We keep losing heating and chilled-water jobs because we have no DN100 butterfly valve that one person can work by hand. Contractors want it for plant rooms and for outdoor pipework in the rain. It goes into a 127 mm gap between EN 1092-2 PN16 flanges. They want to unbolt the pipe on either side while the shut valve holds back the other. That means water up to 80 °C, 16 bar from either direction, and a 24 bar shell test. It has to stay wherever it's left, and nobody should be able to slam it shut. 100 N of hand force is the most I'd accept, and a 200 N heave mustn't break anything. You should see from above whether it's open.

Space is tight. Nothing may stand more than 300 mm above the pipe's centre line or 140 mm to the side of it. Many sites put 25 mm of lagging over the flanges, and the controls must stay clear of that. One fitter lifts it into place, so 15 kg at most. Some buyers will add a motor later, so the top needs an ISO 5211 F07 mounting, and whatever we fit there must come off without draining the line.

Plan on 3,000 a year at about €150 each to build. We're a small valve maker, and two things in our shop will bite: the biggest lathe swings 300 mm, and our gear hobber only feeds along the blank's axis.

**Design reasoning**

**What the valve has to carry**

A disc that closes a 100 mm bore sees about 13 kN at 16 bar (8,140 mm² × 1.6 MPa). I take the torque to seat it in rubber as 40 N m, to be measured. The abuse case is 200 N on the hand control.

**Holding each pipe on its own**

1. *Two full flanges on a short barrel.* Each pipe then has its own bolts. A body with eight tapped lugs would also do it, but its threads would stand in the wet, and one that seizes or strips costs the whole body. Loose bolts and nuts can be replaced. The flanges are 220 mm across, with eight 19 mm holes on a 180 mm circle. The holes straddle the stem's line, which keeps their bolts clear of the neck.

2. *Ductile iron, with rubber between it and the water.* A stainless body would not suit €150. The barrel is 134 mm outside and 114 mm inside. At 24 bar its hoop stress is 2.4 × 57 / 10 = 14 MPa, so casting sets the 10 mm wall, not pressure.

3. *A liner bonded into the body.* A loose liner needs a machined bore and can shift when one pipe is off. The pad on the neck sweeps a 346 mm circle about the pipe's axis, and our lathe swings 300 mm. So the bore stays as cast and EPDM is vulcanised into it. The rubber wraps over both faces as a 3.5 mm lip with three ribs, which replace separate flange gaskets.

**Shutting off in both directions**

4. *A concentric disc, 101.8 mm across in a 100 mm seat.* It squeezes the 7 mm rubber by 0.9 mm on the radius, the same from either side. Open, it reaches 50.9 mm from the centre, inside the 63.5 mm to each face, so it never enters the pipe.

5. *Flat hub ends for the stem seal.* They press 0.9 mm into flats in the liner at every angle. The liner's holes grip the stem behind them, and an O-ring at the top of the neck, squeezed 19%, follows. The lower stem bore is blind and needs no seal.

6. *A square drive without pins through the disc.* Cross pins would open holes to the water.

**A stem that survives a heave**

7. *14 mm squares in 420 stainless at 32 HRC.* With the gearing below, 200 N gives about 225 N m if the disc jams. Shear in a 14 mm square is 225,000 / (0.208 × 14³) = 394 MPa, against about 460 at yield. An 11 mm square, also an F07 size, would see 813 MPa and twist.

8. *Bushes close to the disc.* The foot bush takes about 6.7 kN at 15.8 mm from the hub's end. That puts about 400 MPa of bending in the 14 mm tail, half of yield.

9. *The stem keeps itself in.* A circlip on the stem sits under a washer, and a second circlip in the pad holds the washer. At 16 bar the push is 254 mm² × 1.6 = 410 N. The gearbox can therefore come off a full line without the stem following it.

**Turning it by hand in a tight space**

10. *A worm gear and handwheel.* A plain lever would need 400 mm to make 40 N m from 100 N, and it would swing far outside the 140 mm limit. It would also need a latch, and it could be slammed.

11. *Single start, 37 teeth, 50 mm centres.* The stroke takes 9.25 turns. The lead angle is 4.4°, below the friction angle of 5.7° at a coefficient of 0.1, so flow can't turn the disc. Two starts would give 8.8° and run back. At 40% efficiency the rim force is 40 / 37 / 0.4 / 0.076 = 36 N on a 152 mm handwheel.

12. *A helical wheel in hardened steel.* A throated wheel spreads the load but needs a plunge feed, which our hobber lacks. Helical teeth touch the worm on a small patch that would dent ductile iron. So the wheel is 42CrMo4 with teeth at 50 HRC, and the C45 worm's flanks are hardened too.

13. *A quarter segment whose flanks are the stops.* They meet two M8 screws 24 mm from the stem's axis. Hand force then ends at the screw, at about 225 / 0.024 = 9.4 kN or 256 MPa, and not in the stem. Each screw adjusts its end of the stroke.

14. *The pad 167 mm above the pipe's axis.* Lagging reaches 135 mm. The pad's underside is at 155. The locking plate and the bolt heads below it reach down to 143, which leaves 8 mm.

15. *An aluminium gear case.* The two flanges alone take about 6 kg of the allowance.

16. *A plate that locks the stem while the gearbox is off.* It waits under two of the gearbox's bolts, so it comes to hand as they are undone. It then drops over the stem's square, and two bolts from below the pad screw into it. At 40 N m each bolt takes 40 / 0.07 = 570 N. The square's flats press on the 5 mm plate with up to 40,000 / (42.2 × 5) = 190 MPa, just under the 210 at which 304 yields; 3 mm would see 316. That margin is too thin for an assumed torque, and it leaves out the 0.1 mm of play, which loads the corners first. So the plate needs a stronger stainless steel before release. The two bolts that carry the stowed plate are 30 mm long and the others 25, so all four reach 11 mm into the gearbox. Without the plate a long one bottoms in its 15 mm hole, so plate and long bolts must go back together.

**How each piece is made**

- Body: sand cast on its side round one core, milled, bored in a jig, powder coated. Flange backs have 1.1° of draft. Every stem bore narrows downward, so all are cut from the pad.
- Liner: moulded in the primed body. A pin that narrows toward its tip cores both stem holes.
- Disc: investment cast 304, bored, broached, its rim turned and polished.
- Stem: turned, milled, hardened and ground.
- Gear housing and cover: die cast A380, with seats machined and dowel holes made in the same holding as the joint.
- Wheel segment: sand cast, turned, broached, hobbed, induction hardened, journals ground.
- Worm, input shaft and handwheel hub: turned and cross drilled.
- Handwheel: laser-cut 3 mm blank, drawn, then pierced; welded to its hub.
- Locking plate: laser cut and tapped.
- Pointer: laser cut. Gaskets: cut on steel-rule dies.

Bought: stem and shaft bushes, two 51101 thrust bearings, O-rings, back-up ring, lip seals, circlips, washers, dowels, spring pins, screws, nuts and the warning label.

**Order of assembly**

1. Press in the foot bush, mould the liner, press in the neck bush.
2. Push in the greased disc and pass the stem down through it.
3. Add back-up ring, O-ring, top bush, stem circlip, washer and bore circlip.
4. Fit dowels, shaft bushes and wheel into the housing. Lower the worm behind the wheel, move it into mesh, and drop in the thrust bearings.
5. Pin the welded handwheel to the shaft on the bench. Fit the near seal, slide the shaft in, pin the worm, fit the far seal.
6. Pack with grease, then add gasket, cover, pointer gasket, pointer and warning label.
7. With both units shut, bolt the gearbox on from below, with the locking plate under the two long bolts. Set the stop screws and test with water.

**Check against the brief**

- PN16 flanges, 127 mm gap: met over the iron. The free ribs measure 129.4 mm, so the pipes must be spread a little to get the valve in. Whether fixed pipework can give those 2.4 mm is a question for the buyer.
- Pipe off on either side: met by layout; to be proved in the seat test.
- 16 bar both ways, 24 bar shell, 80 °C: to be tested.
- Outdoors in the rain: not shown yet. The gearbox has seals at every opening and the iron is coated, but both need a spray and corrosion test.
- Stays put, can't be slammed: met by calculation. The margin on friction is small, so test under vibration.
- 100 N of hand force: met at 36 N if the seating torque is 40 N m.
- 200 N heave: the stem stays elastic at 40% gear efficiency, but would yield above about 47%, or sooner with 16 bar bending it as well, so that has to be measured. The tooth flanks and the disc's square may take a slight mark; to be tested, as is gear wear, which relies on an EP grease. That square sees up to 225,000 / (42.2 × 21) = 254 MPa, above the 210 of 304, so it must be made longer or the disc's steel stronger. The case wall behind a stop screw's 9.4 kN is still to be worked out.
- Open or shut seen from above: met by the pointer and scale. Play between wheel and disc is about 1°, an estimate.
- 300 mm high, 140 mm to the side: met, at 272 and 127 mm.
- Clear of 25 mm lagging: met. The rim stays 157 mm from the pipe's axis and the mounting bolts 143 mm. Lagging must be cut back to draw those bolts.
- 15 kg: about 13.3 kg estimated; to be weighed.
- F07 top: pad met. The stem stands 30 mm proud, so each motor's socket depth needs checking.
- Removable without draining: met by calculation, provided that the disc is shut first, as the label on the cover says. A loose disc could kick a spanner round or let hot water out at an open flange, so the locking plate, once made of the stronger steel, holds the stem while the gearbox is off. While gearbox and plate are both off, the seat's grip alone holds the shut disc. If the pressure acts 1 mm off the stem's axis, it turns the disc with 13 kN × 1 mm = 13 N m, against the 40 N m assumed for the seat. That grip has to be tested at 16 bar.
- 3,000 a year: the processes suit it, but the hours on the lathe, the hobber and the liner mould have to be added up first.
- €150: not costed, so open until every piece is priced. The iron body, as-cast bore, moulded-on gaskets and in-house gear serve it.

One more open point: the cover's dowels sit only 1.1 diameters from the gusset's edge, because a thicker gusset would be porous. Calculate before release whether that edge holds the cover against the wheel's push in a 200 N heave; if not, the dowels need another place.

design.py (build123d, millimetres) builds the pieces and their assembly, and ends with product, the parts list, where each made piece names the folder of its shop programs. Its other words: bodies: what moves as one, the first standing still; joins: how the copies of a body hold; joints: a tree, each at 0 in the pose drawn; flexible: thin and springy; stops: copies that meet at the end of a range; couples: gears, screws, belts and cables; order: each copy with the way it comes from, and how far; show: about six seconds of the product at work; stands: false if it is held, hung or bolted down; mounted: what a wall, door or bench holds; in_place: wound, tied or threaded where it sits; yearly: how many are made in a year; spec: the ratings, loads, sizes and flows of such a product. Part 1 of 2:

FILE: design.py
"""Double-flanged butterfly valve, DN100 PN16, with a worm gearbox and a handwheel. It stands shut."""
from math import acos, asin, atan, copysign, cos, degrees, hypot, pi, radians, sin, sqrt, tan

from build123d import *


# Body: flanges to EN 1092-2 DN100 PN16, length to EN 558 series 13
FLANGE_D, FLANGE_T, FACE_TO_FACE = 220, 19, 127
RAISED_D, RAISED_H, FLANGE_CHAMFER = 156, 3, 1.5
BOLT_CIRCLE, BOLT_HOLE, BOLT_COUNT = 180, 19, 8
BARREL_D, SEAT_D, LIP_SEAT, SAND_DRAFT, SAND_FILLET = 134, 114, 3.5, 1.1, 3
NECK_D, RIB_W, RIB_SPAN, FLARE_R = 30, 9, 38, 5
FOOT_D, FOOT_END = 32, -92  # blind lower boss
# Top pad to ISO 5211 F07
PAD_D, PAD_T, PAD_TOP, PAD_CIRCLE, PAD_HOLE, PAD_HOLES = 90, 12, 167, 70, 9, 8
RECESS_D, RECESS_H, SPIGOT_H, SPIGOT_W, SPIGOT_PLAY = 55, 3, 2.5, 3, 0.08  # they centre the gearbox
LOCK_W, LOCK_L, LOCK_T, LOCK_X, LOCK_PLAY = 34, 88, 5, 3, 0.1  # the locking plate; its middle lies LOCK_X from its square
FACE, CENTRE_Z = FACE_TO_FACE / 2, FLANGE_D / 2
PAD_Z = CENTRE_Z + PAD_TOP

# Liner and disc
BORE_D, MOUTH_D, BAND_W, LIP_D = 100, 105, 32, 142
FACE_RIBS, FACE_RIB_W, FACE_RIB_H = (57.5, 62.8, 68.1), 4.6, 1.2
SQUEEZE, STEM_GRIP = 0.9, 0.6  # of the 7 thick seat by the disc, and on the stem's diameter
DISC_HUB_D, DISC_HUB_L, DISC_T, DISC_BLEND, DISC_EDGE = 28, 98.4, 7, 4, 2
LABEL_X, LABEL_W, LABEL_LENGTHS, LABEL_H = 33, 12, (30, 21), 1
DISC_D = BORE_D + 2 * SQUEEZE

# Stem, from the pipe's axis
RUN_PLAY, PRESS_FIT, STEM_ENDS = 0.04, 0.04, (-73.5, 197)
FOOT_BUSH, NECK_BUSH, TOP_BUSH = (14, 16, 15), (18, 20, 20), (18, 22, 12, 26, 2)  # bore, outside, length; flange and its thickness
FOOT_Z, NECK_Z, TOP_Z = -72.5, 60, 155.3  # where the body stops each bush
(TAIL_D, FOOT_BORE), (STEM_D, NECK_BORE), GLAND_D = FOOT_BUSH[:2], NECK_BUSH[:2], TOP_BUSH[1]
NECK_HOLE, NECK_RELIEF, FOOT_LEAD_IN, GLAND_W, GLAND_LEAD_IN, BACKUP_T = 18.5, 20.5, 17, 3.3, 1.5, 1.4
RETAINER_D, CLIP_GROOVE, CLIP_Z, CLIP_T, STEM_WASHER = 30, (31.4, 1.3), 161.5, 1.2, (20, 28, 2)  # DIN 472, DIN 988
STEM_GROOVE, STEM_CLIP_Z = (17, 1.3), 158.1  # DIN 471; its circlip bears on the washer, which keeps the stem in
DRIVE_SQUARE, DRIVE_L, DRIVE_LEAD, DRIVE_PILOT, CHIP_ROOM, SQUARE_PLAY = 14, 21, 4, 14.3, (20.5, 6), 0.05
TOP_SQUARE, TOP_TIP, FLAT_RUNOUT = 14, 13, 4  # ISO 5211 square drive
MARK_W, MARK_DEPTH = 2, 1.5  # the slot in the stem's end lies along the disc
GLAND_Z = TOP_Z + TOP_BUSH[4] - TOP_BUSH[2] - GLAND_W - BACKUP_T
DRIVE_Z = DISC_HUB_L / 2 - DRIVE_LEAD - DRIVE_L
STEM_FLATS = ((DRIVE_SQUARE, DRIVE_Z - 4, DRIVE_Z + DRIVE_L + 0.3), (TOP_SQUARE, PAD_TOP, STEM_ENDS[1]))  # across, from, to
PIN_D, PIN_L = 4, 20
# O-rings: bore, cord, groove diameter, groove width
STEM_RING, HUB_RING = (STEM_D, 2.5, STEM_D, GLAND_W), (28, 2, 28.7, 2.7)

# Gear case, from the top of the pad
CASE_W, CASE_FRONT, CASE_H, CASE_R = 98, -48, 46, 9
CASE_BACK, REAR_W, WAIST_Y, BELLY_Y, BELLY_R, WALL = 78, 86, (24, 32), 32.5, 50, 5
LAND_D, LAND_H, OUTER_DRAFT, DIE_DRAFT, DIE_FILLET, DIE_STOCK = 86, 1, 1, 1.5, 1.5, 0.6
AXIS_Z, STOP_X, STOP_L, NUT_H, MOUNT_L, WASHER_T = 29, 24, 50, 6.8, 25, 2
STOP_PAD_T, STOP_SPOT_D, STOP_SPOT_Y = 9, 16, -47.3
STOP_RIB_X, STOP_RIB_W, STOP_RIB_END = 15, 3, -19  # a rib backs each stop screw's pad
SLEEVE_D, SLEEVE_H, MOUNT_BOSS_D, MOUNT_BOSS_H, MOUNT_DEPTH = 40, 16, 16, 18, 15
SCREW_D, FRONT_SCREW, REAR_SCREW, SCREW_BOSS_D, SCREW_DEPTH, SCREW_HOLE = 4, (43.5, -22), (23, 71.5), 8, 14, 4.5
DOWEL_D, DOWEL_L, DOWEL_X, DOWEL_Y, DOWEL_PRESSED, DOWEL_PLAY, DOWEL_DEPTHS = 4, 16, 42.5, -42, 10, 0.03, (11.5, 7)  # in housing and cover
DOWEL_EDGE, GUSSET_ANGLE = 4.4, 45  # each dowel stands in a gusset across a front corner; a thicker one would be porous
BUSH_D, BUSH_L, BUSH_FLANGE, BUSH_T, BUSH_X = 18, 8, 24, 3, 34
THRUST_D, THRUST_H, BALL_CIRCLE, BALL_D, BALLS = 26, 9, 19, 4.762, 11  # thrust bearing 51101
SEAL_X, SEAL_W, SEAL_GRIP = 42.1, 3, 0.2
BUSH_PAD_Y, BUSH_SPOT, BUSH_SPOT_W = (38, 60), 25, 4
GASKET_T, GASKET_GAP, GASKET_WEB = 0.5, 0.45, 3.2
COVER_H, COVER_INSET, COVER_EDGE, COVER_WALL, COVER_DRAFT, DOME_D, DOME_H = 9, 0.3, 2, 3.5, 3, 66, 22
TICKS, TICK_L, TICK_W, TICK_DEPTH = 5, 4, 1.5, 0.5
POINTER_D, POINTER_L, POINTER_T, POINTER_HOLE, POINTER_SCREWS, POINTER_DEPTH = 38, 28, 1.5, 3.4, (-11.2, 11.2), 9
POINTER_SCREW_D, POINTER_GASKET_T, POINTER_GAP = 3, 1, 0.8
WARNING_W, WARNING_L, WARNING_T, WARNING_Y = 64, 22, 0.2, 51  # the label behind the cover's dome
COVER_Z = CASE_H + GASKET_GAP
SCREWS = [(s * x, y) for x, y in (FRONT_SCREW, REAR_SCREW) for s in (-1, 1)]
DOWELS = [(s * DOWEL_X, DOWEL_Y) for s in (-1, 1)]
MOUNTS = [(x * PAD_CIRCLE / sqrt(8), y * PAD_CIRCLE / sqrt(8)) for y in (-1, 1) for x in (-1, 1)]

# Worm gear, 37:1, right hand; its lead of 4.4 degrees locks itself
MODULE, TEETH, WORM_PITCH_D, PRESSURE, BACKLASH = 2, 37, 26, 20, 0.2
WORM_THREAD_L, WORM_COLLAR_D, WORM_PIN_X, END_PLAY = 26, 20, 17, 0.4
SEGMENT_T, SEGMENT_GAPS, SEGMENT_HUB_D, FLANK, FLANK_BLEND, STROKE = 14, range(-2, 12), 38, 10.5, 6, 90
JOURNAL_D, JOURNAL_PLAY, SHOULDER_D, LEAD_IN = 32, 0.08, 37.5, 1
WHEEL_FOOT, WHEEL_BORE, WHEEL_PILOT, WHEEL_MOUTH, WHEEL_SQUARE_L = 2, 16, 14.3, 18, 31
LEAD_ANGLE = degrees(asin(MODULE / WORM_PITCH_D))
LEAD, WORM_Y = pi * MODULE / cos(radians(LEAD_ANGLE)), (MODULE * TEETH + WORM_PITCH_D) / 2  # the module is the hob's, square to the thread
WORM_D, WORM_ROOT_D, WORM_L = WORM_PITCH_D + 2 * MODULE, WORM_PITCH_D - 2.5 * MODULE, 2 * (BUSH_X - BUSH_T - THRUST_H) - END_PLAY
WORM_PHASE = TEETH / 4 % 1 * LEAD  # where the thread meets a gap of the shut wheel
WHEEL_PITCH_R = TEETH * LEAD / 2 / pi
SHIFT = WORM_Y - WORM_PITCH_D / 2 - WHEEL_PITCH_R  # the hob cuts so much deeper, to suit the centre distance
WHEEL_D, WHEEL_TOP, SHOULDER_TOP = MODULE * (TEETH + 2), COVER_Z + DOME_H + 0.65, COVER_Z - 0.35
HUB_RINGS_Z = (WHEEL_FOOT + 4, WHEEL_TOP - 4)  # at the outer ends, so that both journals run in the grease

# Input shaft and handwheel
SHAFT_D, SHAFT_ENDS, SHAFT_CHAMFER = 12, (-43, 127), 0.8
HAND_X, HAND_D, HAND_W, HAND_T, HAND_BEND = 102, 152, 14, 3, 5
HAND_DISH = ((0, 3), (20, 3), (57, 8), (63, HAND_W - HAND_T / 2))  # middle of the sheet, from the axis to the rim
SPOKES, SPOKE_W, SPOKE_TURN, WINDOW_R, WINDOW_CORNER = 3, 22, 105, (23, 55), 5
BEAD_R, BEAD_H, BEAD_AT, BEAD_L = 6, 2, 38, 20
HUB_X, HUB_D, HUB_PLAY, HUB_FLANGE, HUB_PIN_X = 101, 22, 0.3, 30, 121  # the pin lies beyond the rim's plane
HUB_FLANGE_T = HAND_X + HAND_DISH[0][1] - HAND_T / 2 - HUB_X

UP = (Align.CENTER, Align.CENTER, Align.MIN)
DOWN = (Align.CENTER, Align.CENTER, Align.MAX)


def rod(d, z0, z1, mode=Mode.ADD):
    with Locations((0, 0, z0)):
        Cylinder(d / 2, z1 - z0, align=UP, mode=mode)


def rounded(corners):
    """A face from its corners: (x, y), or (x, y, radius)."""
    with BuildSketch() as outline:
        Polygon(*[c[:2] for c in corners], align=None)
        for x, y, r in (c for c in corners if len(c) == 3):
            fillet(outline.vertices().sort_by_distance((x, y, 0))[0], r)
    return outline.face()


def turned(corners, axis=Axis.Z, mode=Mode.ADD):
    """Revolves (radius, length) corners about Z or Y."""
    revolve((Plane.XZ if axis == Axis.Z else Plane.XY) * rounded(corners), axis, mode=mode)


def both_ways(half):
    return [(r, -y, *radius) for r, y, *radius in reversed(half)] + half


def on_circle(sketch, r):
    """The corners at which something meets a sketch's circle."""
    return [v for v in sketch.vertices() if abs(hypot(v.X, v.Y) - r) < 0.01 and abs(v.Y) > 0.01]


def ring(bore, outside, z0, z1, mode=Mode.ADD):
    turned([(bore / 2, z0), (outside / 2, z0), (outside / 2, z1), (bore / 2, z1)], mode=mode)


def drilled(d, depth, point=140):
    """A blind hole down from z = 0, to be subtracted."""
    with BuildPart() as hole:
        turned([(0, 0), (d / 2, 0), (d / 2, -depth), (0, -depth - d / 2 / tan(radians(point / 2)))])
    return hole.part


def slope(height, angle=DIE_DRAFT):
    return height * tan(radians(angle))


def seat(d, far, mouth, lead_in=LEAD_IN):
    """A bore with a 30 degree lead-in for its seal."""
    turned([(0, far), (d / 2, far), (d / 2, mouth + copysign(lead_in, far - mouth)), (d / 2 + slope(lead_in, 30), mouth), (0, mouth)], mode=Mode.SUBTRACT)


def sharp_edges(part):
    normals = {}
    for face in part.faces():
        for edge in face.edges():
            normals.setdefault(edge, []).append(face.normal_at(edge.center()))
    return ShapeList(edge for edge, n in normals.items() if n[0].dot(n[-1]) < 0.99)


def body_casting():
    """Flanges, barrel, ribbed neck, pad and lower boss; the mould parts at x = 0."""
    r, back, under, flare = FLANGE_D / 2, FACE - FLANGE_T, PAD_TOP - PAD_T, NECK_D / 2 + FLARE_R
    ridge = back - slope(r, SAND_DRAFT)
    at_radius = lambda radius, y: lambda e: all(abs(hypot(p.X, p.Z) - radius) < 0.01 and abs(p.Y) < y for p in e.positions([0, 0.5, 1]))
    with BuildPart() as casting:
        turned(both_ways([(r, FACE - RAISED_H), (RAISED_D / 2, FACE - RAISED_H), (RAISED_D / 2, FACE), (0, FACE)]), Axis.Y)
        with BuildSketch():  # the room between the flanges
            Polygon(*both_ways([(r + 1, back), (0, ridge), (-r - 1, back)]), align=None)
        extrude(amount=r + 1, both=True, mode=Mode.SUBTRACT)
        Cylinder(BARREL_D / 2, 2 * back + 2, rotation=(90, 0, 0))
        fillet(sharp_edges(casting.part).filter_by(at_radius(BARREL_D / 2, back)), 2 * SAND_FILLET)
        fillet(sharp_edges(casting.part).filter_by(at_radius(r, back + 1)), 2)
        with BuildSketch() as neck:
            Circle(NECK_D / 2)
            RectangleRounded(RIB_W, RIB_SPAN, 2)
            fillet(on_circle(neck, NECK_D / 2), SAND_FILLET + 0.4)
        extrude(amount=under)
        turned([(0, 0), (0, FOOT_END), (FOOT_D / 2, FOOT_END + 4, 6), (FOOT_D / 2, 0)])
        fillet(sharp_edges(casting.part).filter_by(at_radius(BARREL_D / 2, RIB_SPAN)), SAND_FILLET)
        turned([(0, under - 15), (NECK_D / 2, under - 15), (NECK_D / 2, under - 6, FLARE_R - 1), (flare, under - 3), (flare, under), (PAD_D / 2, under), (PAD_D / 2, PAD_TOP), (0, PAD_TOP)])
    return casting.part


def lined_profile():
    """Half of the face that the liner is bonded to: the cored bore and the recess for the lip."""
    floor, c = FACE - LIP_SEAT, FLANGE_CHAMFER
    return [(SEAT_D / 2, floor - c), (SEAT_D / 2 + c, floor), (LIP_D / 2, floor), (LIP_D / 2, FACE)]


def foot_lead_in(mode=Mode.ADD):
    """The countersink above the foot bush; the liner's rubber fills it."""
    r, z, bush = FOOT_LEAD_IN / 2, -SEAT_D / 2, FOOT_Z + FOOT_BUSH[2]
    turned([(0, z + 1), (r + 1, z + 1), (r + bush - z, bush), (0, bush)], mode=mode)


def stem_holes():
    """Diameter and lower end of each step of the stem's bore; all are drilled, and all bushes are pressed, from the pad."""
    return [(GLAND_D, GLAND_Z), (NECK_RELIEF, NECK_Z + NECK_BUSH[2] + 1), (NECK_BORE, NECK_Z), (NECK_HOLE, BORE_D / 2), (FOOT_BORE, FOOT_Z)]


def make_body():
    c = FLANGE_CHAMFER
    with BuildPart() as body:
        add(body_casting())
        turned(both_ways([*lined_profile(), (0, FACE)]), Axis.Y, mode=Mode.SUBTRACT)
        circles = body.edges().filter_by(GeomType.CIRCLE)
        chamfer(circles.filter_by(lambda e: (round(2 * e.radius), round(abs(e.arc_center.Y), 1)) in ((FLANGE_D, FACE - RAISED_H), (RAISED_D, FACE))), c)
        with BuildSketch(Plane.XZ):
            with PolarLocations(BOLT_CIRCLE / 2, BOLT_COUNT, 180 / BOLT_COUNT):
                Circle(BOLT_HOLE / 2)
        extrude(amount=FACE, both=True, mode=Mode.SUBTRACT)
        with PolarLocations(PAD_CIRCLE / 2, PAD_HOLES):
            rod(PAD_HOLE, PAD_TOP - PAD_T, PAD_TOP, Mode.SUBTRACT)
        rod(RECESS_D, PAD_TOP - RECESS_H, PAD_TOP, Mode.SUBTRACT)
        rod(RETAINER_D, TOP_Z, PAD_TOP, Mode.SUBTRACT)
        rod(CLIP_GROOVE[0], CLIP_Z - CLIP_GROOVE[1] / 2, CLIP_Z + CLIP_GROOVE[1] / 2, Mode.SUBTRACT)
        for d, end in stem_holes():
            add(Pos(0, 0, TOP_Z) * drilled(d, TOP_Z - end, 118), mode=Mode.SUBTRACT)
        seat(GLAND_D, GLAND_Z, TOP_Z, GLAND_LEAD_IN)
        foot_lead_in(Mode.SUBTRACT)
    return body.part


def make_liner():
    """It is vulcanised into the body."""
    flat = DISC_HUB_L / 2 - SQUEEZE
    with BuildPart() as liner:
        turned(both_ways([*lined_profile(), (MOUTH_D / 2, FACE, 1.5), (BORE_D / 2, BAND_W / 2)]), Axis.Y)
        with BuildSketch() as ribs:  # they are the flange gaskets
            with Locations(*[(r, side * FACE) for r in FACE_RIBS for side in (1, -1)]):
                Ellipse(FACE_RIB_W / 2, FACE_RIB_H)
        revolve(axis=Axis.Y)
        with BuildSketch(Plane.YZ):  # flats under the disc's hub
            Polygon(*[(y, z) for z, y in both_ways([(flat, BAND_W / 2 - 1), (flat + 4, BAND_W / 2 + 12)])], align=None)
            mirror(about=Plane.XZ)
        extrude(amount=DISC_HUB_D / 2 + 5, both=True)
        rod(NECK_HOLE, flat + 1, SEAT_D / 2)
        foot_lead_in()
        rod(STEM_D - STEM_GRIP, 0, SEAT_D, Mode.SUBTRACT)
        rod(TAIL_D - STEM_GRIP, -SEAT_D, 0, Mode.SUBTRACT)
    return liner.part


def disc_casting(stock=0.0):
    """Wings and hub, trimmed to a sphere whose edges are rounded, with stock on the rim."""
    with BuildPart() as casting:
        with BuildSketch() as section:
            Circle(DISC_HUB_D / 2)
            Rectangle(2 * DISC_D, DISC_T)
            fillet(on_circle(section, DISC_HUB_D / 2), DISC_BLEND)
        extrude(amount=DISC_D, both=True)
        Sphere(DISC_D / 2 + stock, rotation=(90, 0, 0), mode=Mode.INTERSECT)
        fillet(sharp_edges(casting.part), DISC_EDGE + 2.5 * stock)
        Box(2 * DISC_D, DISC_D, DISC_HUB_L, mode=Mode.INTERSECT)
        with BuildSketch(Plane.XZ.offset(DISC_T / 2)):  # panels for the grade and the size
            for x, length in zip((-LABEL_X, LABEL_X), LABEL_LENGTHS):
                with Locations((x, 0)):
                    RectangleRounded(LABEL_W, length, 1.5)
        extrude(amount=LABEL_H, taper=45)
    return casting.part


def make_disc():
    top = DISC_HUB_L / 2
    with BuildPart() as disc:
        add(disc_casting())
        rod(TAIL_D, -top, top, Mode.SUBTRACT)
        rod(DRIVE_PILOT, DRIVE_Z, top, Mode.SUBTRACT)
        rod(STEM_D, top - DRIVE_LEAD, top, Mode.SUBTRACT)
        rod(CHIP_ROOM[0], DRIVE_Z - CHIP_ROOM[1], DRIVE_Z, Mode.SUBTRACT)  # the broach runs out in it
        with Locations((0, 0, DRIVE_Z)):
            Box(DRIVE_SQUARE + SQUARE_PLAY, DRIVE_SQUARE + SQUARE_PLAY, top, align=UP, mode=Mode.SUBTRACT)
    return disc.part


def stem_profile():
    """The stem's outline from its lower end; its slopes lead it through the liner and the O-ring, and into the wheel."""
    (z0, z1), tail, main = STEM_ENDS, (TAIL_D - RUN_PLAY) / 2, (STEM_D - RUN_PLAY) / 2
    return [(tail - 1, z0), (tail, z0 + 2), (tail, DRIVE_Z - 4), (main, DRIVE_Z), (main, z1 - 3), (TOP_TIP / 2, z1)]


def make_stem():
    with BuildPart() as stem:
        turned([(0, STEM_ENDS[0]), *stem_profile(), (0, STEM_ENDS[1])])
        ring(STEM_GROOVE[0], STEM_D, STEM_CLIP_Z - STEM_GROOVE[1] / 2, STEM_CLIP_Z + STEM_GROOVE[1] / 2, Mode.SUBTRACT)
        with Locations((0, 0, STEM_ENDS[1])):
            Box(STEM_D, MARK_W, MARK_DEPTH, align=DOWN, mode=Mode.SUBTRACT)
        for plane in (Plane.XZ, Plane.YZ):
            with BuildSketch(plane):
                for across, z0, z1 in STEM_FLATS:
                    with Locations(*[(side * (across / 2 + FLAT_RUNOUT), (z0 + z1) / 2) for side in (1, -1)]):
                        RectangleRounded(2 * FLAT_RUNOUT, z1 - z0 + 2 * FLAT_RUNOUT, FLAT_RUNOUT - 0.01)
            extrude(amount=STEM_D, both=True, mode=Mode.SUBTRACT)
    return stem.part


def mirrored(half):
    return rounded(half + [(-x, *rest) for x, *rest in reversed(half)])


def waist(inset):
    """The corners at which the case narrows from the wheel's room to the worm's."""
    return [(CASE_W / 2 - inset, WAIST_Y[0] - inset / 3, CASE_R - inset), (REAR_W / 2 - inset, WAIST_Y[1] - inset / 3, WALL + inset)]


def case_plan(inset=0.0):
    return mirrored([(CASE_W / 2 - inset, CASE_FRONT + inset, CASE_R - inset), *waist(inset), (REAR_W / 2 - inset, CASE_BACK - inset, CASE_R - inset)])


def room_plan(boss=SCREW_BOSS_D / 2, pads=False):
    """The inside of the case at its joint, with the bosses for screws, the gussets for dowels, the ribbed pads for the stop screws, and those for the bushes."""
    side, front, back, r = CASE_W / 2 - WALL, CASE_FRONT + WALL, CASE_BACK - WALL, boss - 0.3
    (x, y), (rear_x, rear_y) = FRONT_SCREW, REAR_SCREW
    foot, gusset = CASE_FRONT + STOP_PAD_T if pads else front, DOWEL_Y + DOWEL_EDGE / cos(radians(GUSSET_ANGLE))
    ahead = [(DOWEL_X - slope(gusset - foot, 90 - GUSSET_ANGLE), foot), (side, gusset + slope(side - DOWEL_X, GUSSET_ANGLE)), (side, y - boss - 1),
             *[(x - boss + 0.5, y + way * (boss - 1.5), r) for way in (-1, 1)], (side, y + boss + 1)]
    rear = [(rear_x + boss, back), (rear_x + boss, rear_y - boss, 2), (rear_x - boss, rear_y - boss, r), (rear_x - boss, back)]
    if not pads:
        return mirrored([*ahead, *waist(WALL), (REAR_W / 2 - WALL, back, CASE_R - WALL), *rear])
    x0, x1 = STOP_RIB_X, STOP_RIB_X + STOP_RIB_W
    stop = [(x0, front), (x0, STOP_RIB_END, 1.4), (x1, STOP_RIB_END, 1.4), (x1, foot)]
    return mirrored([*stop, *ahead, waist(WALL)[0], *[(BUSH_X, y, 2) for y in BUSH_PAD_Y], (BUSH_X + 3, back, 2), *rear])

def drafted(plan, z0, z1, angle):
    """A block that has the plan at z0 and narrows toward z1, with its sharp upright edges rounded."""
    way = copysign(1, z1 - z0)
    with BuildPart() as block:
        extrude(Pos(0, 0, z0) * plan, abs(z1 - z0), dir=(0, 0, way))
        draft(block.faces().filter_by(Plane.XY, reverse=True), Plane((0, 0, z0), z_dir=(0, 0, way)), angle)
        sharp = [e for e in sharp_edges(block.part) if e.bounding_box().size.Z > 1]
        if sharp:
            fillet(sharp, DIE_FILLET + 0.1)
    return block.part


def case_block(plan, angle, inset=0.0):
    """A drafted block under a plan, with its floor rounded under the worm."""
    with BuildPart() as block:
        add(drafted(plan, CASE_H + DIE_STOCK, LAND_H + inset - 0.2, angle))
        with BuildSketch(Plane.YZ):
            with Locations((BELLY_Y, LAND_H + BELLY_R)):
                Circle(BELLY_R - inset)
                Rectangle(CASE_W, 2 * (BELLY_R - inset), align=(Align.MAX, Align.CENTER))
        extrude(amount=CASE_W, both=True, mode=Mode.INTERSECT)
        fillet([e for e in sharp_edges(block.part) if e.center().Z < CASE_H], DIE_FILLET)
    return block.part


def post(d, height):
    """A drafted boss with a rounded top and a fillet on the case's floor."""
    base = LAND_H + WALL
    foot = d / 2 + slope(height - base)
    with BuildPart() as boss:
        turned([(0, base - 1), (foot + 2, base - 1), (foot + 2, base - 0.01), (foot, base - 0.01, DIE_FILLET), (d / 2, height, 1), (0, height)])
    return boss.part

def housing_casting():
    """With stock on the joint, the sleeve, the land and its spigot."""
    with BuildPart() as casting:
        add(case_block(case_plan(), OUTER_DRAFT))
        r, tip = RECESS_D / 2, -DIE_STOCK - SPIGOT_H
        turned([(0, LAND_H - 0.2), (r - SPIGOT_W - 0.4, LAND_H - 0.2, 1), (r - SPIGOT_W, tip), (r + 0.4, tip), (r + DIE_STOCK, -DIE_STOCK, 1),
                (LAND_D / 2, -DIE_STOCK), (LAND_D / 2 + 0.7, 7), (0, 7)])
        fillet([e for e in sharp_edges(casting.part) if e.center().Z > 0 and e.center().Z < CASE_H], 1)
        add(case_block(room_plan(pads=True), DIE_DRAFT, WALL), mode=Mode.SUBTRACT)
        add(post(SLEEVE_D, SLEEVE_H + DIE_STOCK))
        with Locations(*MOUNTS):
            add(post(MOUNT_BOSS_D, MOUNT_BOSS_H))
    return casting.part


def make_housing():
    with BuildPart() as housing:
        add(housing_casting())
        spigot = (RECESS_D - SPIGOT_PLAY) / 2
        turned([(0, -SPIGOT_H), (spigot - 0.5, -SPIGOT_H), (spigot, 0.5 - SPIGOT_H), (spigot, 0), (CASE_W, 0), (CASE_W, CASE_H), (0, CASE_H)], mode=Mode.INTERSECT)
        rod(SLEEVE_D + 2, SLEEVE_H, SLEEVE_H + 1, Mode.SUBTRACT)
        seat(JOURNAL_D, 0, SLEEVE_H)
        with Locations(*[Location((x, y, 0), (180, 0, 0)) for x, y in MOUNTS]):  # ISO 5211 F07
            add(drilled(8, MOUNT_DEPTH), mode=Mode.SUBTRACT)
        with Locations(*[(x, y, CASE_H) for x, y in SCREWS]):
            add(drilled(SCREW_D, SCREW_DEPTH), mode=Mode.SUBTRACT)
        with Locations(*[(x, y, CASE_H) for x, y in DOWELS]):
            add(drilled(DOWEL_D, DOWEL_DEPTHS[0]), mode=Mode.SUBTRACT)
        with Locations(*[Location((x, 0, AXIS_Z), (90, 0, 0)) for x in (-STOP_X, STOP_X)]):
            rod(8, -CASE_FRONT - STOP_PAD_T - 2, -CASE_FRONT, Mode.SUBTRACT)
            rod(STOP_SPOT_D, -STOP_SPOT_Y, -CASE_FRONT, Mode.SUBTRACT)
        with Locations(*[Location((0, WORM_Y, AXIS_Z), (0, a, 0)) for a in (90, -90)]):
            rod(BUSH_D, BUSH_X, CASE_W / 2, Mode.SUBTRACT)
            rod(BUSH_SPOT, BUSH_X - BUSH_SPOT_W, BUSH_X, Mode.SUBTRACT)
            with Locations((0, 0, SEAL_X)):  # lead-in for the seal
                Cone(BUSH_D / 2, BUSH_D / 2 + slope(2, 30), 2, align=UP, mode=Mode.SUBTRACT)
    return housing.part


def cover_casting():
    """With stock on the joint and the sleeve."""
    dome, roof = DOME_D / 2, COVER_H - COVER_WALL
    foot, inner = dome + slope(DOME_H - COVER_H, COVER_DRAFT), DOME_H - COVER_WALL
    with BuildPart() as casting:
        add(drafted(case_plan(COVER_INSET), -DIE_STOCK, COVER_H, DIE_DRAFT))
        fillet(casting.faces().sort_by(Axis.Z)[-1].edges(), COVER_EDGE)
        add(drafted(room_plan(), -DIE_STOCK, roof, COVER_DRAFT), mode=Mode.SUBTRACT)
        fillet(casting.faces().filter_by(Plane.XY).filter_by(lambda f: abs(f.center().Z - roof) < 0.01).edges(), 1)
        turned([(0, roof), (foot + 3, roof), (foot + 3, COVER_H), (foot, COVER_H, DIE_FILLET), (dome, DOME_H, 2), (0, DOME_H)])
        turned([(0, -DIE_STOCK), (SLEEVE_D / 2 - slope(DIE_STOCK, COVER_DRAFT), -DIE_STOCK), (SLEEVE_D / 2 + slope(roof, COVER_DRAFT), roof), (0, roof)])
        outer = foot - COVER_WALL
        turned([(SLEEVE_D / 2 + slope(roof, COVER_DRAFT), roof), (outer, roof), (outer - slope(inner - roof, COVER_DRAFT), inner, DIE_FILLET), (SLEEVE_D / 2 + slope(inner, COVER_DRAFT), inner, DIE_FILLET)], mode=Mode.SUBTRACT)
        with Locations(*[(x, y, COVER_H) for x, y in SCREWS]):
            Cone(SCREW_HOLE / 2, SCREW_HOLE / 2 + slope(COVER_H), COVER_H + DIE_STOCK, align=DOWN, mode=Mode.SUBTRACT)
        with BuildSketch(Plane.XY.offset(DOME_H)):  # the scale, from shut to open
            with PolarLocations(dome - 2.5 - TICK_L / 2, TICKS, 0, STROKE, endpoint=True):
                Rectangle(TICK_L, TICK_W)
        extrude(amount=-TICK_DEPTH, mode=Mode.SUBTRACT)
    return casting.part


def make_cover():
    with BuildPart() as cover:
        add(cover_casting())
        split(bisect_by=Plane.XY)
        seat(JOURNAL_D, DOME_H, 0)
        with Locations(*[Location((x, y, 0), (180, 0, 0)) for x, y in DOWELS]):
            add(drilled(DOWEL_D + DOWEL_PLAY, DOWEL_DEPTHS[1]), mode=Mode.SUBTRACT)
    return cover.part


def gasket_outline():
    with BuildSketch() as outline:
        add(case_plan(COVER_INSET))
        add(room_plan(SCREW_HOLE / 2 + GASKET_WEB), mode=Mode.SUBTRACT)
        with Locations(*SCREWS):
            Circle(SCREW_HOLE / 2, mode=Mode.SUBTRACT)
        with Locations(*DOWELS):
            Circle(DOWEL_D / 2 + 0.25, mode=Mode.SUBTRACT)
    return outline.face()


def make_gasket():
    with BuildPart() as gasket:
        extrude(gasket_outline(), GASKET_T)
    return gasket.part


def segment_outline(stock=0.0):
    """A quarter of the wheel and its two flanks, which meet the stop screws."""
    with BuildSketch() as outline:
        with Locations((-FLANK - stock, -FLANK - stock)):
            Rectangle(WHEEL_D, WHEEL_D, align=(Align.MIN, Align.MIN))
        Circle(WHEEL_D / 2 + stock, mode=Mode.INTERSECT)
        Circle(SEGMENT_HUB_D / 2 + stock)
        fillet(on_circle(outline, SEGMENT_HUB_D / 2 + stock), FLANK_BLEND)
    return outline.face()


def tooth_gap():
    """The involute gap between two teeth, about +X; it leans by the worm's lead angle."""
    pitch, width = WHEEL_PITCH_R, LEAD / 2 + BACKLASH - 2 * slope(SHIFT, PRESSURE)
    base, root, out = pitch * cos(radians(PRESSURE)), WHEEL_D / 2 - 2.25 * MODULE, WHEEL_D / 2 + 0.5
    involute = lambda r: sqrt((r / base) ** 2 - 1) - acos(base / r)
    half = lambda r: degrees(width / 2 / pitch + involute(max(r, base)) - involute(pitch))
    radii = [root, *(base + (out - base) * k / 6 for k in range(7))]
    upper, lower = ([Vector(r, 0).rotate(Axis.Z, side * half(r)) for r in radii] for side in (1, -1))
    with BuildSketch() as gap:
        with BuildLine():
            Spline(upper[1:])
            Line(upper[-1], lower[-1])
            Spline(lower[1:])
            Polyline(lower[1::-1] + upper[:2])
        make_face()
    height = SEGMENT_T + 1
    twist = degrees(slope(height, LEAD_ANGLE) / pitch)
    return Location((0, 0, -height / 2), -twist / 2) * Solid.extrude_linear_with_rotation(gap.face(), (0, 0, 0), (0, 0, height), twist)


def wheel_profile():
    """The hub's outline from its lower end, without the grooves."""
    j, s = (JOURNAL_D - JOURNAL_PLAY) / 2, SHOULDER_D / 2
    return [(j - 0.6, WHEEL_FOOT), (j, WHEEL_FOOT + 1), (j, SLEEVE_H), (s, SLEEVE_H), (s, SHOULDER_TOP), (j, SHOULDER_TOP), (j, WHEEL_TOP - 1), (j - 0.6, WHEEL_TOP)]


def make_worm_wheel():
    gap = tooth_gap()
    with BuildPart() as wheel:
        extrude(Pos(0, 0, AXIS_Z) * segment_outline(), SEGMENT_T / 2, both=True)
        for k in SEGMENT_GAPS:
            add(Location((0, 0, AXIS_Z), k * 360 / TEETH) * gap, mode=Mode.SUBTRACT)
        turned([(0, WHEEL_FOOT), *wheel_profile(), (0, WHEEL_TOP)])
        for z in HUB_RINGS_Z:
            ring(HUB_RING[2], JOURNAL_D, z - HUB_RING[3] / 2, z + HUB_RING[3] / 2, Mode.SUBTRACT)
        add(Pos(0, 0, WHEEL_TOP) * drilled(WHEEL_BORE, WHEEL_TOP - WHEEL_SQUARE_L), mode=Mode.SUBTRACT)
        rod(WHEEL_PILOT, 0, WHEEL_TOP, Mode.SUBTRACT)
        with Locations((0, 0, WHEEL_FOOT)):
            Cone(WHEEL_MOUTH / 2, 0, WHEEL_MOUTH / 2, align=UP, mode=Mode.SUBTRACT)
        Box(TOP_SQUARE + SQUARE_PLAY, TOP_SQUARE + SQUARE_PLAY, WHEEL_TOP, align=UP, mode=Mode.SUBTRACT)
        with Locations(*[(x, 0, WHEEL_TOP) for x in POINTER_SCREWS]):
            add(drilled(POINTER_SCREW_D, POINTER_DEPTH), mode=Mode.SUBTRACT)
    return wheel.part


def worm_profile():
    end, c, t = WORM_L / 2, WORM_COLLAR_D / 2, WORM_THREAD_L / 2
    return both_ways([(WORM_D / 2, t - 2.5), (c, t), (c, end - 0.5), (c - 0.5, end)])


def make_worm():
    root, out = WORM_ROOT_D / 2, WORM_D / 2 + 0.2
    width = lambda r: LEAD / 4 + slope(r - WORM_PITCH_D / 2, PRESSURE)
    with BuildSketch(Plane.XZ) as space:
        Polygon((root, -width(root)), (out, -width(out)), (out, width(out)), (root, width(root)), align=None)
    one_turn = sweep(space.sketch, Helix(LEAD, LEAD, WORM_PITCH_D / 2), is_frenet=True)
    with BuildPart() as worm:
        turned([(0, -WORM_L / 2), *worm_profile(), (0, WORM_L / 2)])
        for k in range(-4, 3):
            add(Pos(0, 0, WORM_PHASE + k * LEAD) * one_turn, mode=Mode.SUBTRACT)
        rod(SHAFT_D, -WORM_L / 2, WORM_L / 2, Mode.SUBTRACT)
        with Locations((0, 0, WORM_PIN_X)):
            Cylinder(PIN_D / 2, WORM_D, rotation=(90, 0, 0), mode=Mode.SUBTRACT)
    return worm.part


def make_input_shaft():
    with BuildPart() as shaft:
        rod(SHAFT_D - RUN_PLAY, *SHAFT_ENDS)
        chamfer(shaft.edges().filter_by(GeomType.CIRCLE), SHAFT_CHAMFER)
        with Locations((0, 0, WORM_PIN_X), (0, 0, HUB_PIN_X)):
            Cylinder(PIN_D / 2, 2 * SHAFT_D, rotation=(90, 0, 0), mode=Mode.SUBTRACT)
    return shaft.part


def hand_form(side, skirt=0.0):
    """All that lies under the outer (1) or the inner (-1) face of the handwheel's sheet."""
    rim, h = HAND_D / 2 - HAND_T / 2, HAND_T / 2
    with BuildLine() as middle:
        FilletPolyline(*HAND_DISH, (rim, HAND_DISH[-1][1]), (rim, -skirt), radius=HAND_BEND)
    face = middle.wire().offset_2d(h, side=Side.LEFT if side > 0 else Side.RIGHT, closed=False)
    with BuildSketch() as section:
        with BuildLine():
            add(face)
            Polyline((rim + side * h, -skirt), (0, -skirt), (0, HAND_DISH[0][1] + side * h))
        make_face()
    (r0, z0), (r1, z1) = HAND_DISH[1:3]
    tilt = degrees(atan((z1 - z0) / (r1 - r0)))
    with BuildPart() as bead:
        Cylinder(BEAD_R + side * h, BEAD_L + 2 * (BEAD_R + side * h), rotation=(0, 90, 0))
        fillet(bead.edges().filter_by(GeomType.CIRCLE), BEAD_R + side * h - 0.01)
    with BuildPart() as form:
        revolve(Plane.XZ * section.face(), Axis.Z)
        with PolarLocations(BEAD_AT, SPOKES):
            with Locations(Location((0, 0, z0 + slope(BEAD_AT - r0, tilt) + BEAD_H - BEAD_R), (0, -tilt, 0))):
                add(bead.part)
    return form.part


def hand_windows():
    with BuildSketch() as windows:
        Circle(WINDOW_R[1])
        Circle(WINDOW_R[0], mode=Mode.SUBTRACT)
        with PolarLocations(HAND_D / 4, SPOKES):
            Rectangle(HAND_D / 2, SPOKE_W, mode=Mode.SUBTRACT)
        fillet(windows.vertices(), WINDOW_CORNER)
    return windows.sketch


def make_handwheel():
    with BuildPart() as wheel:
        add(hand_form(1, HAND_W))
        add(hand_form(-1, HAND_W), mode=Mode.SUBTRACT)
        split(bisect_by=Plane.XY)
        extrude(hand_windows(), HAND_W, mode=Mode.SUBTRACT)
        rod(HUB_D + HUB_PLAY, 0, HAND_W, Mode.SUBTRACT)
    return wheel.part


def hub_profile():
    end, f, r = SHAFT_ENDS[1] - HUB_X, HUB_FLANGE / 2, HUB_D / 2
    return [(f - 0.5, 0), (f, 0.5), (f, HUB_FLANGE_T), (r, HUB_FLANGE_T), (r, end - 1), (r - 1, end)]


def make_handwheel_hub():
    with BuildPart() as hub:
        turned([(SHAFT_D / 2, 0), *hub_profile(), (SHAFT_D / 2, SHAFT_ENDS[1] - HUB_X)])
        with Locations((0, 0, HUB_PIN_X - HUB_X)):
            Cylinder(PIN_D / 2, HUB_FLANGE, rotation=(90, 0, 0), mode=Mode.SUBTRACT)
    return hub.part


def pointer_outline():
    with BuildSketch() as outline:
        Circle(POINTER_D / 2)
        with Locations((POINTER_D / 2 - 4, 0)):
            Polygon((0, -9), (POINTER_L - POINTER_D / 2 + 4, 0), (0, 9), align=None)
        fillet(outline.vertices().sort_by(Axis.X)[-1], 1)
        with Locations(*[(x, 0) for x in POINTER_SCREWS]):
            Circle(POINTER_HOLE / 2, mode=Mode.SUBTRACT)
    return outline.face()


def make_pointer():
    with BuildPart() as pointer:
        extrude(pointer_outline(), POINTER_T)
    return pointer.part


def make_pointer_gasket():
    """It shuts the wheel's bore, and sheds rain beyond the journal."""
    with BuildPart() as gasket:
        rod(POINTER_D, 0, POINTER_GASKET_T)
        with Locations(*[(x, 0) for x in POINTER_SCREWS]):
            rod(POINTER_HOLE, 0, POINTER_GASKET_T, Mode.SUBTRACT)
    return gasket.part


def make_locking_plate():
    """Its square fits the stem's, and its M8 threads then meet holes in the pad; the plain holes are for stowing it."""
    r = PAD_CIRCLE / 2
    with BuildPart() as plate:
        with BuildSketch():
            with Locations((LOCK_X, 0)):
                RectangleRounded(LOCK_W, LOCK_L, 5)
            with Locations((r, 0)):  # room for the neck
                Circle(NECK_D / 2 + FLARE_R + 1.5, mode=Mode.SUBTRACT)
            Rectangle(TOP_SQUARE + LOCK_PLAY, TOP_SQUARE + LOCK_PLAY, mode=Mode.SUBTRACT)
            with Locations((0, r), (0, -r)):
                Circle(4, mode=Mode.SUBTRACT)
            with Locations(*[(x + r, y) for x, y in MOUNTS if x < 0]):
                Circle(PAD_HOLE / 2, mode=Mode.SUBTRACT)
        extrude(amount=LOCK_T)
    return plate.part


# Bought parts
def hexagon(height):
    """An M8 head or nut, 13 across the flats."""
    with BuildSketch() as flats:
        RegularPolygon(6.5, 6, major_radius=False)
    extrude(flats.sketch, height)
    turned([(0, 0), (6.5, 0), (7.6, 0.8), (7.6, height - 0.8), (6.5, height), (0, height)], mode=Mode.INTERSECT)


def shank(d, length):
    turned([(0, 0), (d / 2, 0), (d / 2, 0.6 - length), (d / 2 - 0.6, -length), (0, -length)])


def socket(across, top, depth):
    with BuildSketch(Plane.XY.offset(top)) as key:
        RegularPolygon(across / 2, 6, major_radius=False)
    extrude(key.sketch, -depth, mode=Mode.SUBTRACT)


def make_bolt(length):
    with BuildPart() as bolt:
        hexagon(5.3)
        shank(8, length)
    return bolt.part


def make_lock_nut():
    with BuildPart() as nut:
        hexagon(NUT_H)
        rod(8, 0, NUT_H, Mode.SUBTRACT)
    return nut.part


def make_cover_screw():
    with BuildPart() as screw:
        turned([(0, 0), (3.5, 0), (3.5, 4, 0.4), (0, 4)])
        shank(SCREW_D, 20)
        socket(3, 4, 2.2)
    return screw.part


def make_pointer_screw():
    with BuildPart() as screw:
        turned([(0, 0), (2.85, 0), (2.85, 1.65, 1.4), (0, 1.65)])
        shank(POINTER_SCREW_D, 8)
        socket(2, 1.65, 1)
    return screw.part


def make_spring_washer():
    with BuildPart() as washer:
        ring(8.8, 14.8, 0, WASHER_T)
        with Locations(Location((7.4, 0, WASHER_T / 2), (30, 0, 0))):
            Box(7.4, 0.5, 4 * WASHER_T, mode=Mode.SUBTRACT)
    return washer.part


def make_drive_pin():
    """It is 4.4 across when free, and its slot closes in the hole."""
    with BuildPart() as pin:
        rod(PIN_D + PRESS_FIT, -PIN_L, 0)
        chamfer(pin.edges().filter_by(GeomType.CIRCLE), 0.75, 0.4)
        rod(PIN_D - 1.6, -PIN_L, 0, Mode.SUBTRACT)
        with Locations((0, -PIN_D / 2, 0)):
            Box(0.48, PIN_D, PIN_L, align=DOWN, mode=Mode.SUBTRACT)
    return pin.part


def make_dowel():
    with BuildPart() as dowel:
        rod(DOWEL_D + 0.012, 0, DOWEL_L)  # m6
        chamfer(dowel.edges().filter_by(GeomType.CIRCLE), 0.4)
    return dowel.part


def make_backup_ring():
    """The floor of the O-ring's gland."""
    with BuildPart() as backup:
        ring(STEM_D, GLAND_D, 0, BACKUP_T)
    return backup.part


def make_stem_washer():
    with BuildPart() as washer:
        ring(*STEM_WASHER[:2], 0, STEM_WASHER[2])
    return washer.part


def make_circlip():
    """DIN 472, as it sits, sprung into its groove."""
    r, band, lug, gap, eye = CLIP_GROOVE[0] / 2, 3, 4.8, 5.5, 2
    reach, across = r - lug + eye, gap / 2 + eye
    with BuildPart() as clip:
        with BuildSketch() as flat:
            Circle(r + band)
            with Locations((0, -0.2 * band)):
                Circle(r - 0.8 * band, mode=Mode.SUBTRACT)
            with Locations(Rot(0, 0, degrees(asin(across / reach))) * Pos(-gap / 4, -r)):
                Rectangle(2 * eye + gap / 2, 2 * lug)
            mirror(about=Plane.YZ)
            Circle(r, mode=Mode.INTERSECT)
            Rectangle(gap, 2 * r, align=(Align.CENTER, Align.MAX), mode=Mode.SUBTRACT)
            fillet(flat.vertices(), 0.2 * band)
            with Locations(*[(side * across, -sqrt(reach ** 2 - across ** 2)) for side in (-1, 1)]):  # for the pliers
                Circle(eye / 2, mode=Mode.SUBTRACT)
        extrude(amount=CLIP_T)
    return clip.part


def make_stem_circlip():
    """DIN 471, as it sits, sprung into its groove."""
    r, band, lug, gap, eye = STEM_GROOVE[0] / 2, 2.4, 3.9, 3.6, 2
    reach, across = r + lug - eye, gap / 2 + eye
    with BuildPart() as clip:
        with BuildSketch() as flat:
            with Locations((0, 0.2 * band)):
                Circle(r + 0.8 * band)
            Rectangle(gap + 4 * eye, r + lug, align=(Align.CENTER, Align.MAX))
            Circle(r + lug, mode=Mode.INTERSECT)
            Circle(r, mode=Mode.SUBTRACT)
            Rectangle(gap, 2 * r, align=(Align.CENTER, Align.MAX), mode=Mode.SUBTRACT)
            fillet(flat.vertices(), 0.15 * band)
            with Locations(*[(side * across, -sqrt(reach ** 2 - across ** 2)) for side in (-1, 1)]):  # for the pliers
                Circle(eye / 2, mode=Mode.SUBTRACT)
        extrude(amount=CLIP_T)
    return clip.part


def make_thrust_washer(bore, outside):
    with BuildPart() as washer:
        ring(bore, outside, 0, (THRUST_H - 0.55 * BALL_D) / 2)
        fillet(washer.edges().filter_by(GeomType.CIRCLE).group_by(Axis.Z)[0], 0.3)
        with Locations((0, 0, THRUST_H / 2 + 0.02 * BALL_D - 0.02)):
            Torus(BALL_CIRCLE / 2, 0.52 * BALL_D, mode=Mode.SUBTRACT)
    return washer.part

def make_thrust_seat():
    return make_thrust_washer(SHAFT_D + 1, THRUST_D)


def make_thrust_race():
    return Location((0, 0, THRUST_H), (180, 0, 0)) * make_thrust_washer(SHAFT_D, THRUST_D - 0.2)


def make_thrust_balls():
    with BuildPart() as balls:
        ring(BALL_CIRCLE - 1.16 * BALL_D, BALL_CIRCLE + 1.16 * BALL_D, -0.175 * BALL_D, 0.175 * BALL_D)  # the cage
        with PolarLocations(BALL_CIRCLE / 2, BALLS):
            Sphere(BALL_D / 2)
    return Pos(0, 0, THRUST_H / 2) * balls.part


def make_stem_bush(bore, outside, length):
    with BuildPart() as bush:
        rod(outside + PRESS_FIT, 0, length)
        chamfer(bush.edges().filter_by(GeomType.CIRCLE), 0.3)
        rod(bore, 0, length, Mode.SUBTRACT)
    return bush.part


def make_flanged_bush(bore, outside, length, flange, thick):
    with BuildPart() as bush:
        ring(bore, outside + PRESS_FIT, thick - length, 0)
        ring(bore, flange, 0, thick)
        rims = bush.edges().filter_by(GeomType.CIRCLE).group_by(Axis.Z)
        chamfer(rims[0] + rims[-1], 0.4)
    return bush.part


def make_shaft_seal():
    """Its lip points to the grease, at +z."""
    r, out = SHAFT_D / 2, (BUSH_D + SEAL_GRIP) / 2
    with BuildPart() as seal:
        turned([(r + 0.6, 0), (out, 0), (out, SEAL_W - 0.5), (out - 0.3, SEAL_W), (out - 1, SEAL_W), (out - 1, 1), (r + 1.2, 1), (r + 0.6, SEAL_W - 0.2), (r - SEAL_GRIP, SEAL_W - 0.8)])
    return seal.part


def make_warning_label():
    with BuildPart() as label:
        with BuildSketch():
            RectangleRounded(WARNING_W, WARNING_L, 2)
        extrude(amount=WARNING_T)
    return label.part


def make_o_ring(bore, cord, groove_d, _):
    """As it sits, stretched into its groove."""
    with BuildPart() as o_ring:
        Torus(((bore + groove_d) / 2 + cord) / 2, cord / 2)
    return o_ring.part


if __name__ == "__main__":
    valve, case = Pos(0, 0, CENTRE_Z), Pos(0, 0, PAD_Z)
    shaft = case * Pos(0, WORM_Y, AXIS_Z) * Rot(0, 90, 0) * Rot(0, 0, 90)
    stops = [case * Location((x, 0, AXIS_Z), (90, 0, 0)) for x in (STOP_X, -STOP_X)]

    mounts = [case * Location((x, y, -PAD_T - (LOCK_T if x < 0 else 0)), (180, 0, 0)) for x, y in MOUNTS]  # the locking plate lies at x < 0
    ends = [shaft * Rot(0, a, 0) for a in (0, 180)]
    shaft_bush, pin = make_flanged_bush(SHAFT_D, BUSH_D, BUSH_L, BUSH_FLANGE, BUSH_T), make_drive_pin()
    assembly = Compound(children=[
        valve * make_body(),  # Body-1
        valve * make_liner(),  # Liner-1
        valve * make_disc(),  # Disc-1
        valve * make_stem(),  # Stem-1
        valve * Pos(0, 0, FOOT_Z) * make_stem_bush(*FOOT_BUSH),  # Foot bush-1
        valve * Pos(0, 0, NECK_Z) * make_stem_bush(*NECK_BUSH),  # Neck bush-1
        valve * Pos(0, 0, TOP_Z) * make_flanged_bush(*TOP_BUSH),  # Top bush-1
        valve * Pos(0, 0, GLAND_Z) * make_backup_ring(),  # Back-up ring-1
        valve * Pos(0, 0, GLAND_Z + BACKUP_T + GLAND_W / 2) * make_o_ring(*STEM_RING),  # Stem O-ring-1
        valve * Pos(0, 0, STEM_CLIP_Z - CLIP_T / 2) * make_stem_circlip(),  # Stem circlip-1
        valve * Pos(0, 0, STEM_CLIP_Z + CLIP_T / 2) * make_stem_washer(),  # Stem washer-1
        valve * Pos(0, 0, CLIP_Z - CLIP_T / 2) * make_circlip(),  # Circlip-1
        case * make_housing(),  # Gear housing-1
        case * Pos(0, 0, CASE_H - (GASKET_T - GASKET_GAP) / 2) * make_gasket(),  # Gasket-1
        *[case * Pos(x, y, CASE_H - DOWEL_PRESSED) * make_dowel() for x, y in DOWELS],  # Dowel
        case * Pos(0, 0, COVER_Z) * make_cover(),  # Cover-1
        *[case * Pos(x, y, COVER_Z + COVER_H) * make_cover_screw() for x, y in SCREWS],  # Cover screw
        case * make_worm_wheel(),  # Worm wheel-1
        *[case * Pos(0, 0, z) * make_o_ring(*HUB_RING) for z in HUB_RINGS_Z],  # Hub O-ring
        case * Pos(0, 0, WHEEL_TOP - (POINTER_GASKET_T - POINTER_GAP) / 2) * make_pointer_gasket(),  # Pointer gasket-1
        case * Pos(0, 0, WHEEL_TOP + POINTER_GAP) * make_pointer(),  # Pointer-1
        *[case * Pos(x, 0, WHEEL_TOP + POINTER_GAP + POINTER_T) * make_pointer_screw() for x in POINTER_SCREWS],  # Pointer screw
        *[end * Pos(0, 0, -BUSH_X) * shaft_bush for end in ends],  # Shaft bush
        *[end * Pos(0, 0, BUSH_T - BUSH_X) * make_thrust_seat() for end in ends],  # Thrust seat
        *[end * Pos(0, 0, BUSH_T - BUSH_X) * make_thrust_balls() for end in ends],  # Thrust balls
        *[end * Pos(0, 0, BUSH_T - BUSH_X) * make_thrust_race() for end in ends],  # Thrust race
        shaft * make_worm(),  # Worm-1
        shaft * make_input_shaft(),  # Input shaft-1
        *[end * Pos(0, 0, -SEAL_X) * make_shaft_seal() for end in ends],  # Shaft seal
        *[shaft * Location((0, -PIN_L / 2, x), (90, 0, 90)) * pin for x in (WORM_PIN_X, HUB_PIN_X)],  # Drive pin
        shaft * Pos(0, 0, HUB_X) * make_handwheel_hub(),  # Handwheel hub-1
        shaft * Location((0, 0, HAND_X), SPOKE_TURN) * make_handwheel(),  # Handwheel-1
        *[stop * Location((0, 0, FLANK + STOP_L), 30) * make_bolt(STOP_L) for stop in stops],  # Stop screw
        *[stop * Pos(0, 0, -STOP_SPOT_Y) * make_lock_nut() for stop in stops],  # Lock nut
        *[mount * make_spring_washer() for mount in mounts],  # Spring washer
        *[mount * Pos(0, 0, WASHER_T) * make_bolt(MOUNT_L) for mount in mounts[1::2]],  # Mounting bolt
        *[mount * Pos(0, 0, WASHER_T) * make_bolt(MOUNT_L + LOCK_T) for mount in mounts[::2]],  # Long bolt
        case * Pos(-PAD_CIRCLE / 2, 0, -PAD_T - LOCK_T) * make_locking_plate(),  # Locking plate-1
        case * Pos(0, WARNING_Y, COVER_Z + COVER_H) * make_warning_label(),  # Warning label-1
    ])


def copies(name, count):
    return [f"{name}-{k + 1}" for k in range(count)]


def put(names, way, travel):
    return {"put": [names] if isinstance(names, str) else names, "from": way, "travel": travel}


ORANGE = "#f4764f paint"
ABOVE, BELOW, FRONT, RIGHT, LEFT = [0, 0, 1], [0, 0, -1], [0, -1, 0], [1, 0, 0], [-1, 0, 0]
TURN = STROKE * TEETH
product = {
    "name": "Flanged butterfly valve DN100 PN16 with worm gearbox",
    "yearly": 3000,
    "pieces": {
        "Body": {"folder": "body", "material": "ductile iron", "finish": ORANGE},
        "Liner": {"folder": "liner", "material": "rubber EPDM", "finish": "black rubber"},
        "Disc": {"folder": "disc", "material": "stainless steel 304", "finish": "stainless steel"},
        "Stem": {"folder": "stem", "material": "stainless steel 420", "finish": "stainless steel"},
        "Gear housing": {"folder": "housing", "material": "aluminium A380", "finish": "black paint"},  # its fill of lithium grease is left out
        "Cover": {"folder": "cover", "material": "aluminium A380", "finish": ORANGE},
        "Gasket": {"folder": "gasket", "material": "card", "finish": "black card"},  # oil-proof fibre jointing, which the screws bed solid
        "Worm wheel": {"folder": "worm_wheel", "material": "alloy steel 42CrMo4", "finish": "phosphated steel"},
        "Worm": {"folder": "worm", "material": "steel C45", "finish": "steel"},
        "Input shaft": {"folder": "input_shaft", "material": "stainless steel 420", "finish": "stainless steel"},
        "Handwheel": {"folder": "handwheel", "material": "steel DC01", "finish": ORANGE},
        "Handwheel hub": {"folder": "handwheel_hub", "material": "mild steel S235", "finish": ORANGE},
        "Pointer": {"folder": "pointer", "material": "stainless steel 304", "finish": "stainless steel"},
        "Pointer gasket": {"folder": "pointer_gasket", "material": "rubber NBR", "finish": "black rubber"},
        "Locking plate": {"folder": "locking_plate", "material": "stainless steel 304", "finish": "stainless steel"},
        "Top bush": {"bought": "flanged sintered bush 18 x 22 x 12, flange 26 x 2", "material": "sintered bronze SINT-A50, oil-soaked", "finish": "bronze", "grams": 12},
        "Neck bush": {"bought": "wrapped composite bush 18 x 20 x 20", "material": "mild steel strip with sintered bronze and PTFE lining", "finish": "tin-plated steel", "grams": 9},
        "Foot bush": {"bought": "wrapped composite bush 14 x 16 x 15", "material": "mild steel strip with sintered bronze and PTFE lining", "finish": "tin-plated steel", "grams": 5.3},
        "Shaft bush": {"bought": "flanged sintered bush 12 x 18 x 8, flange 24 x 3", "material": "sintered bronze SINT-A50, oil-soaked", "finish": "bronze", "grams": 11.4},
        "Thrust seat": {"bought": "thrust ball bearing 51101, 12 x 26 x 9", "material": "bearing steel 100Cr6", "finish": "ground steel", "grams": 8.1},
        "Thrust balls": {"bought": "thrust ball bearing 51101, 12 x 26 x 9", "material": "bearing steel 100Cr6 balls in a pressed steel cage", "finish": "bright steel", "grams": 5.5},
        "Thrust race": {"bought": "thrust ball bearing 51101, 12 x 26 x 9", "material": "bearing steel 100Cr6", "finish": "ground steel", "grams": 8.4},
        "Back-up ring": {"bought": "PTFE back-up ring 18 x 22 x 1.4", "material": "PTFE", "finish": "white plastic", "grams": 0.4},
        "Stem washer": {"bought": "shim ring 20 x 28 x 2, stainless, DIN 988", "material": "stainless steel 304", "finish": "stainless steel", "grams": 4.7},
        "Stem circlip": {"bought": "shaft circlip DIN 471 18 x 1.2, groove 17 x 1.3", "material": "stainless spring steel 301", "finish": "stainless steel", "grams": 1.1, "flexible": True},
        "Circlip": {"bought": "bore circlip DIN 472 30 x 1.2, groove 31.4 x 1.3", "material": "stainless spring steel 301", "finish": "stainless steel", "grams": 2, "flexible": True},
        "Dowel": {"bought": "hardened dowel pin 4 m6 x 16, steel, ISO 8734", "material": "hardened steel, 60 HRC", "finish": "ground steel", "grams": 1.6},
        "Drive pin": {"bought": "slotted spring pin ISO 8752 4 x 20, martensitic stainless, 11.24 kN", "material": "stainless steel 420", "finish": "stainless steel", "grams": 1.2},
        "Stem O-ring": {"bought": "ORING 18x2.5", "material": "rubber NBR"},
        "Hub O-ring": {"bought": "ORING 28x2", "material": "rubber NBR"},
        "Shaft seal": {"bought": "single-lip shaft sealing ring G 12 x 18 x 3, steel reinforced", "material": "rubber NBR", "finish": "black rubber", "grams": 1},
        "Stop screw": {"bought": "ISO4017 M8x50", "material": "stainless steel 304", "finish": "stainless steel"},
        "Lock nut": {"bought": "ISO4032 M8", "material": "stainless steel 304", "finish": "stainless steel"},
